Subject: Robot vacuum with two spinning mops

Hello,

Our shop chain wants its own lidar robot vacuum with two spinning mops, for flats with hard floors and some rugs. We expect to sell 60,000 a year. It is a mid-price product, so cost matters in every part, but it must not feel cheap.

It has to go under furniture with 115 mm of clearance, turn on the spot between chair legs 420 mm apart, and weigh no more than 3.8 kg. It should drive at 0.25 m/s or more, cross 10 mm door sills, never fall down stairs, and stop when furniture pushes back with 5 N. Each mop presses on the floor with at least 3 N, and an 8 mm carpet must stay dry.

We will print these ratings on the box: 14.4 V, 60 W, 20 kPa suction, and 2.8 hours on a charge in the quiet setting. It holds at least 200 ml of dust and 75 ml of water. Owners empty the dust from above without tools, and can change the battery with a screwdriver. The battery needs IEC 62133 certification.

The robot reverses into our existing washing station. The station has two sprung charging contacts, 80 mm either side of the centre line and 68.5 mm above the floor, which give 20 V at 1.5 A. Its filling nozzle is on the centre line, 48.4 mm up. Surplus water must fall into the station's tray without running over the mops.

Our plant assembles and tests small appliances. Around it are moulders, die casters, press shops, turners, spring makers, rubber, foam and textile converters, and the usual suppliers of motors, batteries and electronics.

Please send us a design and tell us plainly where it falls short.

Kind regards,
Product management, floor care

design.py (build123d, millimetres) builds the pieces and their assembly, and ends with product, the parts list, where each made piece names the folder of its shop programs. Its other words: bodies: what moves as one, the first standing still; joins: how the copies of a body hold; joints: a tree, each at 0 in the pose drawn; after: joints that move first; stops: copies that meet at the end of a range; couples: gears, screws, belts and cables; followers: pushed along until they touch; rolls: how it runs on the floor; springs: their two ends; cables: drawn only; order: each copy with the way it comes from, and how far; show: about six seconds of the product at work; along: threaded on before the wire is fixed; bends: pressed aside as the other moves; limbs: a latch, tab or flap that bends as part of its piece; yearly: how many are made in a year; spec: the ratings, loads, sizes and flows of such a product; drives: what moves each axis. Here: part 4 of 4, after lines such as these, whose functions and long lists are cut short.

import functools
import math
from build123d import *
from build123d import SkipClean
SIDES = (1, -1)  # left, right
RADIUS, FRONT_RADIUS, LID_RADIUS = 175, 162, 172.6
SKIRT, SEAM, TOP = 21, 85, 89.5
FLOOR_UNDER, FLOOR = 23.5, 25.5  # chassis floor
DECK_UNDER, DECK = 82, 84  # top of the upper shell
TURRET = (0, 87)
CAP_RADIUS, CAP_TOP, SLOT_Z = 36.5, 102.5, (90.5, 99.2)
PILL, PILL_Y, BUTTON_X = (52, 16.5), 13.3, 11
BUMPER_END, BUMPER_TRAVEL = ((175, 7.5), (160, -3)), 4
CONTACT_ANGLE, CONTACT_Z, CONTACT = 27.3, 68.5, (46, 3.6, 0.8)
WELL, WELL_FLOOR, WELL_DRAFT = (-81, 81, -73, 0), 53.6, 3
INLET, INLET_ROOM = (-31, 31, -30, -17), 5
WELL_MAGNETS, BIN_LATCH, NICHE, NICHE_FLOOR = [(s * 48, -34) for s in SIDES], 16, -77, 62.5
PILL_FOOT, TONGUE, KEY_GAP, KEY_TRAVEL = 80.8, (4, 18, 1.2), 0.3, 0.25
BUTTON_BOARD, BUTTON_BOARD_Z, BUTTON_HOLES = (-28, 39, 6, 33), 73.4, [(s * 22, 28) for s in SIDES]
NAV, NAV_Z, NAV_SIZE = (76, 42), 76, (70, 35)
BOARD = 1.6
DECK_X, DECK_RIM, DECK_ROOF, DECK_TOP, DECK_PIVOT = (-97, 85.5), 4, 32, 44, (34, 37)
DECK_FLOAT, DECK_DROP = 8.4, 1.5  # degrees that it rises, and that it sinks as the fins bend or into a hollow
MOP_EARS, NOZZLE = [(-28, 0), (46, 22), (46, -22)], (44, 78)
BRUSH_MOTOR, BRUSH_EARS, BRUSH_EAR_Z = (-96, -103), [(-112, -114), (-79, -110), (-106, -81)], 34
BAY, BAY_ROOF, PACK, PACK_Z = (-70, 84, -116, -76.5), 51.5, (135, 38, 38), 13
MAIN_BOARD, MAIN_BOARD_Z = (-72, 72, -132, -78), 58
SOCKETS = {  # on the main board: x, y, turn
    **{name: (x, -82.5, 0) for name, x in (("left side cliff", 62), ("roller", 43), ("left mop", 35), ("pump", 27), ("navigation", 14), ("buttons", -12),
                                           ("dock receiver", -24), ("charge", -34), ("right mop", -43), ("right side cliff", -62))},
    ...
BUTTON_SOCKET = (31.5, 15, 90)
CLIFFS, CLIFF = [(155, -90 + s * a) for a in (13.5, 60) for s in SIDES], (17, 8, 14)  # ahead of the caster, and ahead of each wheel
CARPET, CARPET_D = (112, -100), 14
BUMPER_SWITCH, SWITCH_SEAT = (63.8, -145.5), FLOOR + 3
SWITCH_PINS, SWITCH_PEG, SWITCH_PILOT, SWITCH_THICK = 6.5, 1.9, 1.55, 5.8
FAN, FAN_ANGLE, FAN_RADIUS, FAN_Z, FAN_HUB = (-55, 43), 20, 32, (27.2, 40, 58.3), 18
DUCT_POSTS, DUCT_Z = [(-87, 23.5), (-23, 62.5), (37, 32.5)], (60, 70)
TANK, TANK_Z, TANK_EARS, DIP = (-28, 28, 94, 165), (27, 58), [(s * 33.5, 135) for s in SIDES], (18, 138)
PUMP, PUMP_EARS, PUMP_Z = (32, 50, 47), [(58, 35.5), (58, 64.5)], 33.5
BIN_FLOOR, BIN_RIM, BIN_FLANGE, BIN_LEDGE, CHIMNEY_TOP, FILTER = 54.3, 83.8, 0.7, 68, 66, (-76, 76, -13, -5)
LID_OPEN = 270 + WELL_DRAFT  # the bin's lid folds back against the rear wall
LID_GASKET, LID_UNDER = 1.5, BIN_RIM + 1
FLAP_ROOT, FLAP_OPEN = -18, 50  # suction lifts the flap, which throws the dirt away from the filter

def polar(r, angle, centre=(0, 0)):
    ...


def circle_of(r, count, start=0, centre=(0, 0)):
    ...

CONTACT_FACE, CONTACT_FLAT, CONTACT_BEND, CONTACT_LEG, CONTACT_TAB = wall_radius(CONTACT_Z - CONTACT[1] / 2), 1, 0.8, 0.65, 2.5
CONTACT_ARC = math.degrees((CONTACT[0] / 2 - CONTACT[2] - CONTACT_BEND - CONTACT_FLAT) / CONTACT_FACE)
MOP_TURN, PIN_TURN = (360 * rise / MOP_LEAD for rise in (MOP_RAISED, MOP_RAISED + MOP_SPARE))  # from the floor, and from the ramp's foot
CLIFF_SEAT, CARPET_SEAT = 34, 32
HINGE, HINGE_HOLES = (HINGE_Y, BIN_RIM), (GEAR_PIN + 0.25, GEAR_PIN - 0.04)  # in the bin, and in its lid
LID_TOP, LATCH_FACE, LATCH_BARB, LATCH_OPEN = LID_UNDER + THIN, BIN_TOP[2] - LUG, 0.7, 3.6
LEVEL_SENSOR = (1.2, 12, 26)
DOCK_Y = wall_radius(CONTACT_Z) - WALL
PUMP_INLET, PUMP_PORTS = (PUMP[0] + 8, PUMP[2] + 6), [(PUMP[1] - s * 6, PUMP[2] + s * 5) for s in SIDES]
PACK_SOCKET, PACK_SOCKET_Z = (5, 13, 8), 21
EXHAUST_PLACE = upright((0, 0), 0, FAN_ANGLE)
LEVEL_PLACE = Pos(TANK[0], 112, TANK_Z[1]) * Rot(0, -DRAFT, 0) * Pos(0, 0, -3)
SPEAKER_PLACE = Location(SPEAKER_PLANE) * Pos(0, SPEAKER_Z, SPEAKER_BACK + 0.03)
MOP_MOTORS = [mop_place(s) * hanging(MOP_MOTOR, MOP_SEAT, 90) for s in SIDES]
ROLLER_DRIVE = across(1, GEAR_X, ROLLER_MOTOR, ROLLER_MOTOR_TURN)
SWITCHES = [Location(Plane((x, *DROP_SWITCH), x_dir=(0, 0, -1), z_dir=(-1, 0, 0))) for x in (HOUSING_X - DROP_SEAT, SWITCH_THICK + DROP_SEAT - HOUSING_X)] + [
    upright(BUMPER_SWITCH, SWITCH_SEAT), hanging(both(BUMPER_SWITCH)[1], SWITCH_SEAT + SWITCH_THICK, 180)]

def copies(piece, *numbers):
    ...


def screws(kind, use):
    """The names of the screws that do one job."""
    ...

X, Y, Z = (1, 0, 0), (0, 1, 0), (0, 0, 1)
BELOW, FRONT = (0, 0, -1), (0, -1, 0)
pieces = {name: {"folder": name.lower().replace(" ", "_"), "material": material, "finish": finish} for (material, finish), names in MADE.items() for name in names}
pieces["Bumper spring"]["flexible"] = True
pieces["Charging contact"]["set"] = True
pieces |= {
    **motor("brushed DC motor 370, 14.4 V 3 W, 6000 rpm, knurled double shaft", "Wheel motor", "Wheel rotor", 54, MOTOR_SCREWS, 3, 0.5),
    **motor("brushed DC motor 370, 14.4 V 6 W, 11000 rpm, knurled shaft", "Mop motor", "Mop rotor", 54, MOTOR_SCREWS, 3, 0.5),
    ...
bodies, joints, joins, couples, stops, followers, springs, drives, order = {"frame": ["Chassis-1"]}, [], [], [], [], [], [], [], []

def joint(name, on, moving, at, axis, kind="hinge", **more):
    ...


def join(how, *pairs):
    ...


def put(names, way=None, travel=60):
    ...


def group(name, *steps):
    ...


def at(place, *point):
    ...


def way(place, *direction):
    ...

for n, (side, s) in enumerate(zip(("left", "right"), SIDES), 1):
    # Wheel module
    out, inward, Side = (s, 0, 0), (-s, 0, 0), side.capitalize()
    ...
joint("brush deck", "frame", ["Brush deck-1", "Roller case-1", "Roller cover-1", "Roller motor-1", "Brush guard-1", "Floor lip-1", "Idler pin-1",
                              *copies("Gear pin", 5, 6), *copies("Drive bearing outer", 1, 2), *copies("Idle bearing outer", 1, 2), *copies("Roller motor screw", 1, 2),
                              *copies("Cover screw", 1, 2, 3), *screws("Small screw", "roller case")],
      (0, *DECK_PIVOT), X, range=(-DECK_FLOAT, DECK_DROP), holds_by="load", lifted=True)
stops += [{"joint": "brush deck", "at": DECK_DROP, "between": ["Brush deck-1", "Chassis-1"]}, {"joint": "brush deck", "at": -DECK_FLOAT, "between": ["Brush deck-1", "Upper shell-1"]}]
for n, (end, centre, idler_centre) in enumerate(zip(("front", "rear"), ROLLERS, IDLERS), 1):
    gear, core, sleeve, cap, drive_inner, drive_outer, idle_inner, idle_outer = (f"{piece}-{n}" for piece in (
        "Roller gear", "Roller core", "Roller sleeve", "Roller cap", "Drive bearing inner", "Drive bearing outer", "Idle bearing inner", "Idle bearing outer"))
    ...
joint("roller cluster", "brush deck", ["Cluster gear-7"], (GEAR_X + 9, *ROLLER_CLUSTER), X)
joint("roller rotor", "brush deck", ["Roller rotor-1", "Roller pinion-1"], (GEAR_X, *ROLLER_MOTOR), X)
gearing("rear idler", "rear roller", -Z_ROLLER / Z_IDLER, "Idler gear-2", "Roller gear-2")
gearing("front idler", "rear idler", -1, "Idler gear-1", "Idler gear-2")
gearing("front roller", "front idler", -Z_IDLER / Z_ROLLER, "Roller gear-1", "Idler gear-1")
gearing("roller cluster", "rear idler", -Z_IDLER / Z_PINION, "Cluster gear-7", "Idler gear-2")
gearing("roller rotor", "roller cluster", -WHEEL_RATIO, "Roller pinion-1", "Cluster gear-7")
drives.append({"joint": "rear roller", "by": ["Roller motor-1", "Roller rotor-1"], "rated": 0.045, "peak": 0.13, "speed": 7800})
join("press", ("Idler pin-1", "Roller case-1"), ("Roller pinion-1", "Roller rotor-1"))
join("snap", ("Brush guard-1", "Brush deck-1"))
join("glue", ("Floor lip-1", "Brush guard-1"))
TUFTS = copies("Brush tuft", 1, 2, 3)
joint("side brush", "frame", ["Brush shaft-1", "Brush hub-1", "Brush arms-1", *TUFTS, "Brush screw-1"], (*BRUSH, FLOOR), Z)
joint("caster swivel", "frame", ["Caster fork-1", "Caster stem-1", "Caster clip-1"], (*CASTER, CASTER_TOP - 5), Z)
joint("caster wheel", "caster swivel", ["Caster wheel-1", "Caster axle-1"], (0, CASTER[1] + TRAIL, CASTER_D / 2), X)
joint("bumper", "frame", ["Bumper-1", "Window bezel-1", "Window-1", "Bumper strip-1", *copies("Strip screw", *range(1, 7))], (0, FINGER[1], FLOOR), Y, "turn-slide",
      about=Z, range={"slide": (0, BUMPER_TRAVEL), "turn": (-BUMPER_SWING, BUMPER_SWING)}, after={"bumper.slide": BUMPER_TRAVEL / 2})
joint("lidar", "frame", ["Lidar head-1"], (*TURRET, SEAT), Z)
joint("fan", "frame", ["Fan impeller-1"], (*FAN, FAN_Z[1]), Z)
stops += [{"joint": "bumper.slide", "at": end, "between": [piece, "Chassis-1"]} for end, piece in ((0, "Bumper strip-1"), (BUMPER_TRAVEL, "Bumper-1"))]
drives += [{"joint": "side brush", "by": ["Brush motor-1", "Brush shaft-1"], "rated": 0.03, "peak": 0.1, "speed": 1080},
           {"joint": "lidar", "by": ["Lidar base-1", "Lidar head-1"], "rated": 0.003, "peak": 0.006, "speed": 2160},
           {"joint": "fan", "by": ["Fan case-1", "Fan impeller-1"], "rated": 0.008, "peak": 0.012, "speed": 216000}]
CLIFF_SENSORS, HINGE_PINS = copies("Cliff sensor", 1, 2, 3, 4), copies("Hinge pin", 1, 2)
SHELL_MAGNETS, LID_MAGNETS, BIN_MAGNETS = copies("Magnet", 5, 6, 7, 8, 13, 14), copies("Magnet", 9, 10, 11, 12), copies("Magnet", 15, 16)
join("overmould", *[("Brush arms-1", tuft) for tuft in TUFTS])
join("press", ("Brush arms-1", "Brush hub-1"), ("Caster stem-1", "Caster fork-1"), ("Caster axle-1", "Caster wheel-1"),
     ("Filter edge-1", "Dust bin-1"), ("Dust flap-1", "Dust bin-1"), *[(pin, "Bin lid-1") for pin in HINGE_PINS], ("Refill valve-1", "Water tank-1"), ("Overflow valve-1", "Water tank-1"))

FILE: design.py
join("glue", ("Window bezel-1", "Bumper-1"), ("Window-1", "Window bezel-1"), ("Rear panel-1", "Upper shell-1"), ("Dock receiver-1", "Rear panel-1"),
     ("Outlet gasket-1", "Fan duct-1"), ("Lid gasket-1", "Bin lid-1"), ("Fan ring-1", "Chassis-1"), ("Fan ring-2", "Fan duct-1"), ("Muffler-1", "Exhaust duct-1"),
     ("Exhaust duct-1", "Fan case-1"), ("Level sensor-1", "Water tank-1"), ("Vent patch-1", "Tank lid-1"), ("Speaker-1", "Chassis-1"),
     *[(magnet, "Upper shell-1") for magnet in SHELL_MAGNETS], *[(magnet, "Top lid-1") for magnet in LID_MAGNETS],
     *[(magnet, "Dust bin-1") for magnet in (*BIN_MAGNETS, "Sensor magnet-1")])
join("snap", ("Suction boot-1", "Upper shell-1"), *[(sensor, "Chassis-1") for sensor in (*CLIFF_SENSORS, "Carpet sensor-1")])
join("stake", *[(contact, "Rear panel-1") for contact in copies("Charging contact", 1, 2)])
join("weld", ("Duct lid-1", "Fan duct-1"), ("Tank lid-1", "Water tank-1"))

# Emptying: the top lid and the bin lift off their magnets, and the bin's lid swings open
TAKEN_OFF = {"top lid": 200, "bin": 100}
joint("top lid", "frame", ["Top lid-1", *LID_MAGNETS], (0, 0, DECK), Z, "slide", range=(0, TAKEN_OFF["top lid"]), loose=True)
joint("bin", "frame", ["Dust bin-1", "Dust flap-1", "Filter-1", "Filter edge-1", "Sensor magnet-1", *BIN_MAGNETS], (0, sum(WELL[2:]) / 2, WELL_FLOOR), Z, "slide",
      range=(0, TAKEN_OFF["bin"]), loose=True, after={"top lid": TAKEN_OFF["top lid"]})
joint("bin lid", "bin", ["Bin lid-1", "Lid gasket-1", *HINGE_PINS], (0, *HINGE), (-1, 0, 0), range=(0, LID_OPEN), holds_by="hand", after=TAKEN_OFF | {"bin latch": LATCH_OPEN})
stops.append({"joint": "bin lid", "at": LID_OPEN, "between": ["Bin lid-1", "Dust bin-1"]})

order += [
    group("roller gearbox", put("Roller case-1"), *[put([f"Drive bearing inner-{n}", f"Drive bearing outer-{n}"], (-1, 0, 0), 10) for n in (1, 2)],
          put(["Gear pin-5", "Gear pin-6", "Idler pin-1"], X, 25), put(["Roller motor-1", "Roller rotor-1"], (-1, 0, 0), 20), put(copies("Roller motor screw", 1, 2), X, 25),
          put(copies("Roller gear", 1, 2), X, 25), put("Idler gear-1", X, 25), put("Idler gear-2", X, 25), put("Cluster gear-7", X, 25), put("Roller pinion-1", X, 25),
          put("Roller cover-1", X, 15), put(copies("Cover screw", 1, 2, 3), X, 15)),
    group("guard", put("Brush guard-1"), put("Floor lip-1", FRONT, 6)),
    group("deck", put("Brush deck-1"), put("@front roller", BELOW, 40), put("@rear roller", BELOW, 40), put("@roller gearbox", X, 60),
          *[{"put": [screw], "path": [(-12, 0, 0), away]} for screw, away in zip(screws("Small screw", "roller case"), ((0, 0, 40), (0, 45, 0)))]),
    group("caster", put("Caster fork-1"), put("Caster stem-1", BELOW, 45), put("Caster wheel-1", BELOW, 25), put("Caster axle-1", X, 30)),
    group("brush arms", put(TUFTS), {"put": ["Brush arms-1"], "in_place": "poured"}),  # injection-moulded over the tufts
    group("brush", put("Brush hub-1"), put("@brush arms", Z, 25)),
    group("duct", put("Fan duct-1"), put("Duct lid-1", Z, 10), put("Outlet gasket-1", FRONT, 10), put("Fan ring-2", BELOW, 10)),
    group("fan", put(["Fan case-1", "Fan impeller-1"]), put("Exhaust duct-1", way(EXHAUST_PLACE, 0, 1, 0), 20), put("Muffler-1", way(EXHAUST_PLACE, 0, 1, 0), 20)),
    group("tank", put("Water tank-1"), put("Refill valve-1", Y, 20), put("Overflow valve-1", Z, 20), put("Tank lid-1", Z, 40), put("Vent patch-1", Z, 10),
          put("Level sensor-1", (-1, 0, 0), 10)),
    group("panel", put("Rear panel-1"), *[put(f"Charging contact-{n}", (*polar(1, 90 - s * CONTACT_ANGLE), 0), 10) for n, s in enumerate(SIDES, 1)],
          put("Dock receiver-1", FRONT, 15)),
    group("shell", put("Upper shell-1"), put(SHELL_MAGNETS, Z, 45), put("Suction boot-1", Z, 50),
          {"put": ["@panel"], "path": [(0, -5, 0), (0, 0, -70)]},
          put(["Lidar base-1", "Lidar head-1"], BELOW, 90), put(screws("Screw", "lidar"), BELOW, 60), put("Turret cap-1", Z, 30), put(screws("Small screw", "cap"), Z, 30),
          put("Button pill-1", BELOW, 75), put(screws("Small screw", "pill"), BELOW, 60), put("Button board-1", BELOW, 60), put(screws("Washer screw", "buttons"), BELOW, 60),
          put("Navigation module-1", BELOW, 60), put(screws("Small screw", "nav"), BELOW, 60)),
    group("bezel", put("Window bezel-1"), put("Window-1", Y, 15)),
    group("bumper", put("Bumper-1"), put("@bezel", Y, 40)),
    group("bin lid", put("Bin lid-1"), put("Lid gasket-1", BELOW, 15)),
    group("bin", put("Dust bin-1"), put([*BIN_MAGNETS, "Sensor magnet-1"], BELOW, 20), put("Dust flap-1", Z, 20), put(["Filter-1", "Filter edge-1"], Z, 40),
          put("@bin lid", Z, 30), put(HINGE_PINS[0], X, 20), put(HINGE_PINS[1], (-1, 0, 0), 20)),
    group("lid", put("Top lid-1"), put(LID_MAGNETS, BELOW, 10)),
    put("Chassis-1"), put("@caster", BELOW, 40), put("Caster clip-1", Y, 12), put([*CLIFF_SENSORS, "Carpet sensor-1"], Z), put("Speaker-1", Z),
    put(["Switch case-3", "Switch lever-3"], Z), put(["Switch case-4", "Switch lever-4"], Z), put(screws("Switch screw", "bumper"), Z),
    put(copies("Bumper spring", 1, 2), FRONT, 30), put(screws("Small screw", "leaves"), FRONT, 30),
    put("@left mop drive", Z, 70), put("@right mop drive", Z, 70), put(screws("Screw", "mops"), Z),
    put("@deck", Z, 90), put(copies("Pivot cap", 1, 2), Z), put(screws("Screw", "deck"), Z),
    put("@left wheel module", Z, 90), put("@right wheel module", Z, 90), put(screws("Screw", "wheels"), Z),
    put(copies("Wheel spring", 1, 2), Z, 20), put(screws("Washer screw", "springs"), Z, 20),
    put(["Brush motor-1", "Brush shaft-1"], Z, 70), put(screws("Screw", "brush"), Z),
    put("Fan ring-1", Z), put("@fan", Z), put("@duct", Z, 30), put(screws("Screw", "duct"), Z, 30),
    put("@tank", Z), put(screws("Screw", "tank"), Z), put("Water pump-1", Z), put(screws("Screw", "pump"), Z),
    put("Counterweight-1", Z), put(copies("Long screw", 1, 2), Z),
    put("Line laser-1", Z), put(screws("Screw", "laser"), Z), put("Main board-1", Z, 30), put(screws("Washer screw", "board"), Z, 30),
    put("@shell", Z, 80), put(screws("Screw", "shell"), BELOW, 80),
    put("@bumper", FRONT, 200), put("Bumper strip-1", BELOW, 45), put(copies("Strip screw", *range(1, 7)), BELOW, 30),
    put("Battery-1", BELOW), put("Battery cover-1", BELOW, 30), put(screws("Screw", "cover"), BELOW, 30), put("@guard", BELOW, 30),
    put("@brush", BELOW, 30), put("Brush screw-1", BELOW, 20), put("@left mop disc", BELOW, 35), put("@right mop disc", BELOW, 35),
    put("@bin", Z), put("@lid", Z, 30),
]

# Supply rails
#   14.4 V, 7 A fuse: from the battery through the main switch, a transistor that the power key or the station turns on and the controller holds on;
#   the station's 20 V reach the cells through the two contacts and the 1.5 A charger, which starts without the controller
#   5 V, 3 A: step-down converter; feeds navigation module, lidar, line laser, carpet sensor, pump and amplifier
#   3.3 V, 0.8 A: linear regulator; feeds controller, gyroscope, encoders, cliff sensors, level sensor, dock receiver and button board
# Loads and inputs, each on the main board's socket of its name
#   wheels: a DRV8870 bridge each, limited to 0.7 A; the same plug carries the encoder and the wheel's drop switch
#   mops: a DRV8870 bridge each, 1.2 A; reversing lifts the pad. Roller: a DRV8870 bridge, 2.2 A
#   the shunts of mops, roller and side brush report a jam, and the top of a mop's lift; the controller then stops that motor
#   side brush and pump: a low-side switch each. Fan: 14.4 V and 2.5 A to its own driver, with speed command and speed signal
#   navigation module and line laser: 5 V and a serial line; the lidar plugs into the navigation module
#   cliff sensors, carpet sensor, level sensor, bumper switches, dock receiver and buttons: controller inputs. Speaker: class D amplifier
#   On a button, a drop switch or its watchdog the controller takes all bridges' inputs low; no axis has a brake
# Plugs, ties and the spare length that lets the upper shell be laid aside are not drawn, and the loops that follow the wheel arms
# and the brush deck are listed with the frame
cables = []
PLUG_Z = MAIN_BOARD_Z + BOARD + 2.4
LANE_X, LANE_Y, LANE_Z = (86.6, 90.2), (-80.7, -84.3), (69.6, 72.8, 76, 79.2)  # the harness passes both ends of the bin well


def strand(d, colour, corners, end="frame"):
    """One wire or tube along straight runs, with its corners rounded to 3.7 diameters."""
    corners = [Vector(corner) for corner in corners]
    runs = [(b - a).normalized() for a, b in zip(corners, corners[1:])]
    through = [(corners[0], runs[0])]
    for corner, before, after in zip(corners[1:], runs, runs[1:]):
        setback = 3.7 * d * math.tan(math.radians(before.get_angle(after)) / 2)
        through += [(corner - before * setback, before)] * ((corner - before * setback - through[-1][0]).dot(before) > 1)
        through.append((corner + after * setback, after))
    through = through[:-1] if (corners[-1] - through[-1][0]).dot(runs[-1]) < 1 else through
    points = [["frame", tuple(place), tuple(run)] for place, run in through] + [[end, tuple(corners[-1]), tuple(runs[-1])]]
    cables.append({"d": d, "finish": f"{colour} rubber", "through": points})


def lead(count, d, *corners, rows=(X, X), terminals=(), end="frame"):
    """A bundle of wires, which fans out to a row of pins at each end, or to solder terminals."""
    corners = [Vector(corner) for corner in (*corners, *terminals[:1])]
    runs = [(b - a).normalized() for a, b in zip(corners, corners[1:])]
    spoke = runs[0].cross(Vector(Y)).normalized() * (d / 2 + 0.02) / math.sin(math.pi / count)
    for k, colour in enumerate(("red", "black", "yellow", "white", "blue", "green")[:count]):
        offset, pin = spoke.rotate(Axis((0, 0, 0), runs[0]), 360 * k / count), (count - 1) / 2 - k
        path = [corners[0] + Vector(rows[0]) * 2 * pin]
        for corner, before, after in zip(corners[1:], runs, runs[1:]):
            mitre = offset - before * offset.dot(after) / (1 + before.dot(after))
            path.append(corner + mitre)
            offset = mitre - after * mitre.dot(after)
        strand(d, colour, path + [terminals[k] if terminals else corners[-1] + Vector(rows[1]) * 2 * pin], end)


def switch_terminals(n):
    return [at(SWITCHES[n - 1], x, -4.4, SWITCH_THICK / 2) for x in (-5.08, 0)]


def motor_terminals(place, d, length):
    return [at(place, 0, s * (d / 2 - 3), -length - 1.8) for s in SIDES]


def plug(name, z, along=0):
    """Out of a socket of the main board, and up to a height."""
    x, y = polar(along, SOCKETS[name][2], SOCKETS[name])
    return [(x, y, PLUG_Z), (x, y, z)]


def lane(name, side, outer, level, along=0):
    """From a socket over the board and round the bin well's corner."""
    z = LANE_Z[level]
    return [*plug(name, z, along), (side * 76, LANE_Y[outer], z), (side * LANE_X[outer], -73 - 3 * outer, z), (side * LANE_X[outer], -8, z)]


def beside(side, *points):
    return [(side * x, y, z) for x, y, z in points]


for along, colour, d in ((-3.96, "black", 1.8), (0, "yellow", 1.2), (3.96, "red", 1.8)):
    y = SOCKETS["battery"][1] + along
    strand(d, colour, [*plug("battery", 78, along), (BAY[1] - 5.5, y, 78), (BAY[1] - 5.5, y, PACK_Z + PACK_SOCKET_Z),
                       (BAY[0] + PACK[0] + PACK_SOCKET[0] + 0.6, y, PACK_Z + PACK_SOCKET_Z)])
for n, (side, s) in enumerate(zip(("left", "right"), SIDES), 1):
    lead(5, 1, *plug(f"{side} wheel", 73, -2 * s), *beside(s, (90, -113, 73), (114, -94, 69), (106, -80, 52), (95, -67, 54), (95, -55.5, 54), (104.2, -55.5, 54)),
         rows=(Y, Z), end=f"{side} wheel arm")
    lead(2, 0.8, *plug(f"{side} wheel", 77, 5 * s), *beside(s, (86, -106, 77), (106, -86, 73), (107, -8, 73), (107, -8, 55)),
         rows=(Y, Z), terminals=switch_terminals(n))
    lead(2, 1.2, *lane(f"{side} mop", s, 1, 1), *beside(s, (95, 14, 68), (101, 61, 68), (105, 70, 77)),
         terminals=motor_terminals(MOP_MOTORS[n - 1], 24.4, 31))
    front_cliff, side_cliff = (polar(*CLIFFS[k]) for k in (n - 1, n + 1))
    lead(3, 0.8, *plug(f"{side} side cliff", 71), *beside(s, (80, -94, 71), (100, -98, 77), (122, -90, 74)), (*side_cliff, 60), (*side_cliff, CLIFF_SEAT + 2))
    lead(3, 0.8, *plug(f"{side} front cliff", 74), (*front_cliff, 74), (*front_cliff, CLIFF_SEAT + 2))
    lead(2, 0.8, *plug(f"{side} bumper", 78), *beside(s, (BUMPER_SWITCH[0] - 2.5, -151, 75), (BUMPER_SWITCH[0] - 2.5, -151, 44)), terminals=switch_terminals(n + 2))
    x, y = polar(CONTACT_FACE - CONTACT_LEG - 2 * CONTACT_BEND - CONTACT[2], 90 - CONTACT_ANGLE - CONTACT_ARC + 0.2)
    strand(1.4, "red" if s > 0 else "black", [*lane("charge", s, 1, 3, -1.25 * s), *beside(s, (x, 70, 79), (x, 115, CONTACT_Z), (x, y, CONTACT_Z))])
lead(2, 1.3, *lane("roller", 1, 0, 0), (82, 22, 66), (62, 30, 59.7), (43.6, 23, 56.1), terminals=motor_terminals(ROLLER_DRIVE, 27.7, 37.8), end="brush deck")
lead(2, 1, *lane("pump", 1, 0, 1), (89, 18, 66), (92, PUMP[1], PUMP[2] + 4), (PUMP[0] + 48, PUMP[1], PUMP[2] + 4), rows=(X, Y))
lead(6, 0.9, *lane("navigation", 1, 0, 2), (NAV[0], 12, 72.9), (NAV[0], NAV[1] - 16.5, 72.9))
lead(5, 0.8, *lane("buttons", 1, 0, 3), (78, BUTTON_SOCKET[1] - 6, 79.2), (50, BUTTON_SOCKET[1], 77.6), (BUTTON_SOCKET[0] + 5, BUTTON_SOCKET[1], 77.6), rows=(X, Y))
lead(4, 0.8, (*polar(33, -45, TURRET), 65.5), (*polar(42, -45, TURRET), 65.5), (31, NAV[1], 72.9), (NAV[0] - 33.5, NAV[1], 72.9), rows=((0.7, 0.7, 0), Y))
lead(4, 1.2, *plug("fan", LANE_Z[1]), (-LANE_X[0], -80, LANE_Z[1]), (-LANE_X[0], -8, LANE_Z[1]), (-88, 4, 62), (-95, 18, 55), (-96, 49, 46), (-86, 50, 35.5),
     (*polar(FAN_HUB, 167, FAN), 35.5), rows=(Y, Z))
lead(3, 0.8, *lane("dock receiver", -1, 0, 3), (-84, 118, 77), (-50, 138, CONTACT_Z), (0, 146, CONTACT_Z), (0, DOCK_Y - 6, CONTACT_Z))
lead(2, 0.9, *plug("speaker", LANE_Z[2]), (-LANE_X[1], -80, LANE_Z[2]), (-LANE_X[1], -8, LANE_Z[2]), (-94, 40, 77), (-96, 70, 71), (-120, 93, 68),
     at(SPEAKER_PLACE, 0, 10, -7), terminals=[at(SPEAKER_PLACE, s * 2, 9.6, 1.8) for s in SIDES])
lead(4, 0.8, *lane("water level", -1, 0, 0), (-80, 12, 74), (-48, 72, 74), (-42, 106, 66), at(LEVEL_PLACE, -10, 0, -4), at(LEVEL_PLACE, -LEVEL_SENSOR[0], 0, -4), rows=(X, Y))
lead(4, 0.8, *plug("line laser", 79), (SOCKETS["line laser"][0], -146, 79), (SOCKETS["line laser"][0], -146, 70))
lead(3, 0.8, *plug("carpet", 76), (80, -119, 70), (CARPET[0], CARPET[1] - 6, 52), (*CARPET, 46), (*CARPET, CARPET_SEAT + 2))
lead(2, 1, *plug("side brush", 76), (-70, -122, 76), (BRUSH_MOTOR[0] + 8, -118, 76), terminals=[(x, y, 66) for x, y in circle_of(9, 2, 0, BRUSH_MOTOR)])

# Silicone tubes, 2.5 x 4, pushed over their spigots: from the tank to the pump, and from the pump to a nozzle over each pad
strand(4, "clear", [(*DIP, TANK_Z[1] + 4), (*DIP, 79), (PUMP_INLET[0] + 3, 121, 79), (PUMP_INLET[0], 104, PUMP_INLET[1]), (PUMP_INLET[0], PUMP[1] + 15, PUMP_INLET[1])])
for s, port, corners in zip(SIDES, PUMP_PORTS, ([(11, *PUMP_PORTS[0]), (11, NOZZLE[1], 46)], [(-4, *PUMP_PORTS[1]), (-18, 76, 46)])):
    strand(4, "clear", [(PUMP[0] - 4, *port), *corners, *beside(s, (*NOZZLE, 46), (*NOZZLE, FLOOR + 4))])

WORKING = {"rear roller": -2160, "side brush": 720, "left mop": 720, "right mop": -720, "lidar": 2160, "fan": -3600}
product = {
    "name": "Lidar robot vacuum with two spinning mops",
    "yearly": 60000,
    "pieces": pieces, "bodies": bodies, "joins": joins, "joints": joints, "stops": stops, "couples": couples, "followers": followers,
    "springs": springs, "drives": drives, "cables": cables, "order": order,
    "limbs": [{"name": "buttons", "of": "Button pill-1", "box": [(-PILL[0], -PILL[1], BUTTON_BOARD_Z), (PILL[0], TONGUE[1] - 0.2, TOP + 1)],
               "at": (0, PILL_Y + TONGUE[1] - 0.2, PILL_FOOT + TONGUE[2] / 2), "axis": X, "range": (0, math.degrees((KEY_GAP + KEY_TRAVEL) / TONGUE[1]))},
              {"name": "dust flap", "of": "Dust flap-1", "box": [(INLET[0] - 1.6, INLET[2] - 2, -1), (INLET[1] + 1.6, FLAP_ROOT, 2)],
               "at": (0, FLAP_ROOT, CHIMNEY_TOP + 1), "axis": (-1, 0, 0), "range": (0, FLAP_OPEN)},
              {"name": "bin latch", "of": "Bin lid-1", "box": [(-BIN_LATCH, LATCH_FACE - 4, NICHE_FLOOR), (BIN_LATCH, LATCH_FACE + 1, LID_UNDER - 0.2)],
               "at": (0, LATCH_FACE - 0.9, LID_UNDER - 0.2), "axis": (-1, 0, 0), "range": (0, LATCH_OPEN), "after": TAKEN_OFF}],
    "bends": [*[[leaf, "Bumper strip-1"] for leaf in copies("Bumper spring", 1, 2)], *[[tuft, piece] for tuft in TUFTS for piece in ("Brush guard-1", "Roller sleeve-1")]],
    "rolls": {"along": FRONT, "wheels": [["left wheel", "Tyre-1"], ["right wheel", "Tyre-2"], ["caster wheel", "Caster wheel-1"]]},
    "show": [{"move": {"lidar": 720, "left mop lift": -MOP_TURN, "right mop lift": MOP_TURN}, "seconds": 1},
             {"move": {"roll": 400, **WORKING}, "seconds": 3.5, "steady": True},
             {"move": {"bumper.slide": BUMPER_TRAVEL, "brush deck": -DECK_FLOAT, "lidar": 2340}, "seconds": 0.4},
             {"move": {"roll": 250, "bumper.slide": 0, "brush deck": 0, "left mop lift": 0, "right mop lift": 0, "lidar": 2880}, "seconds": 1.3}],
    "spec": {"size": [2 * RADIUS, 2 * RADIUS, CAP_TOP], "grams": 3400, "volts": 14.4, "watts": 60, "run_hours": 2.8,
             "flows": [{"of": "air", "bar": 0.2, "in": (0, sum(INLET[2:]) / 2, DECK_ROOF + 2), "out": (*FAN, DUCT_Z[0] + 3), "open": {"dust flap": FLAP_OPEN}}]},
}
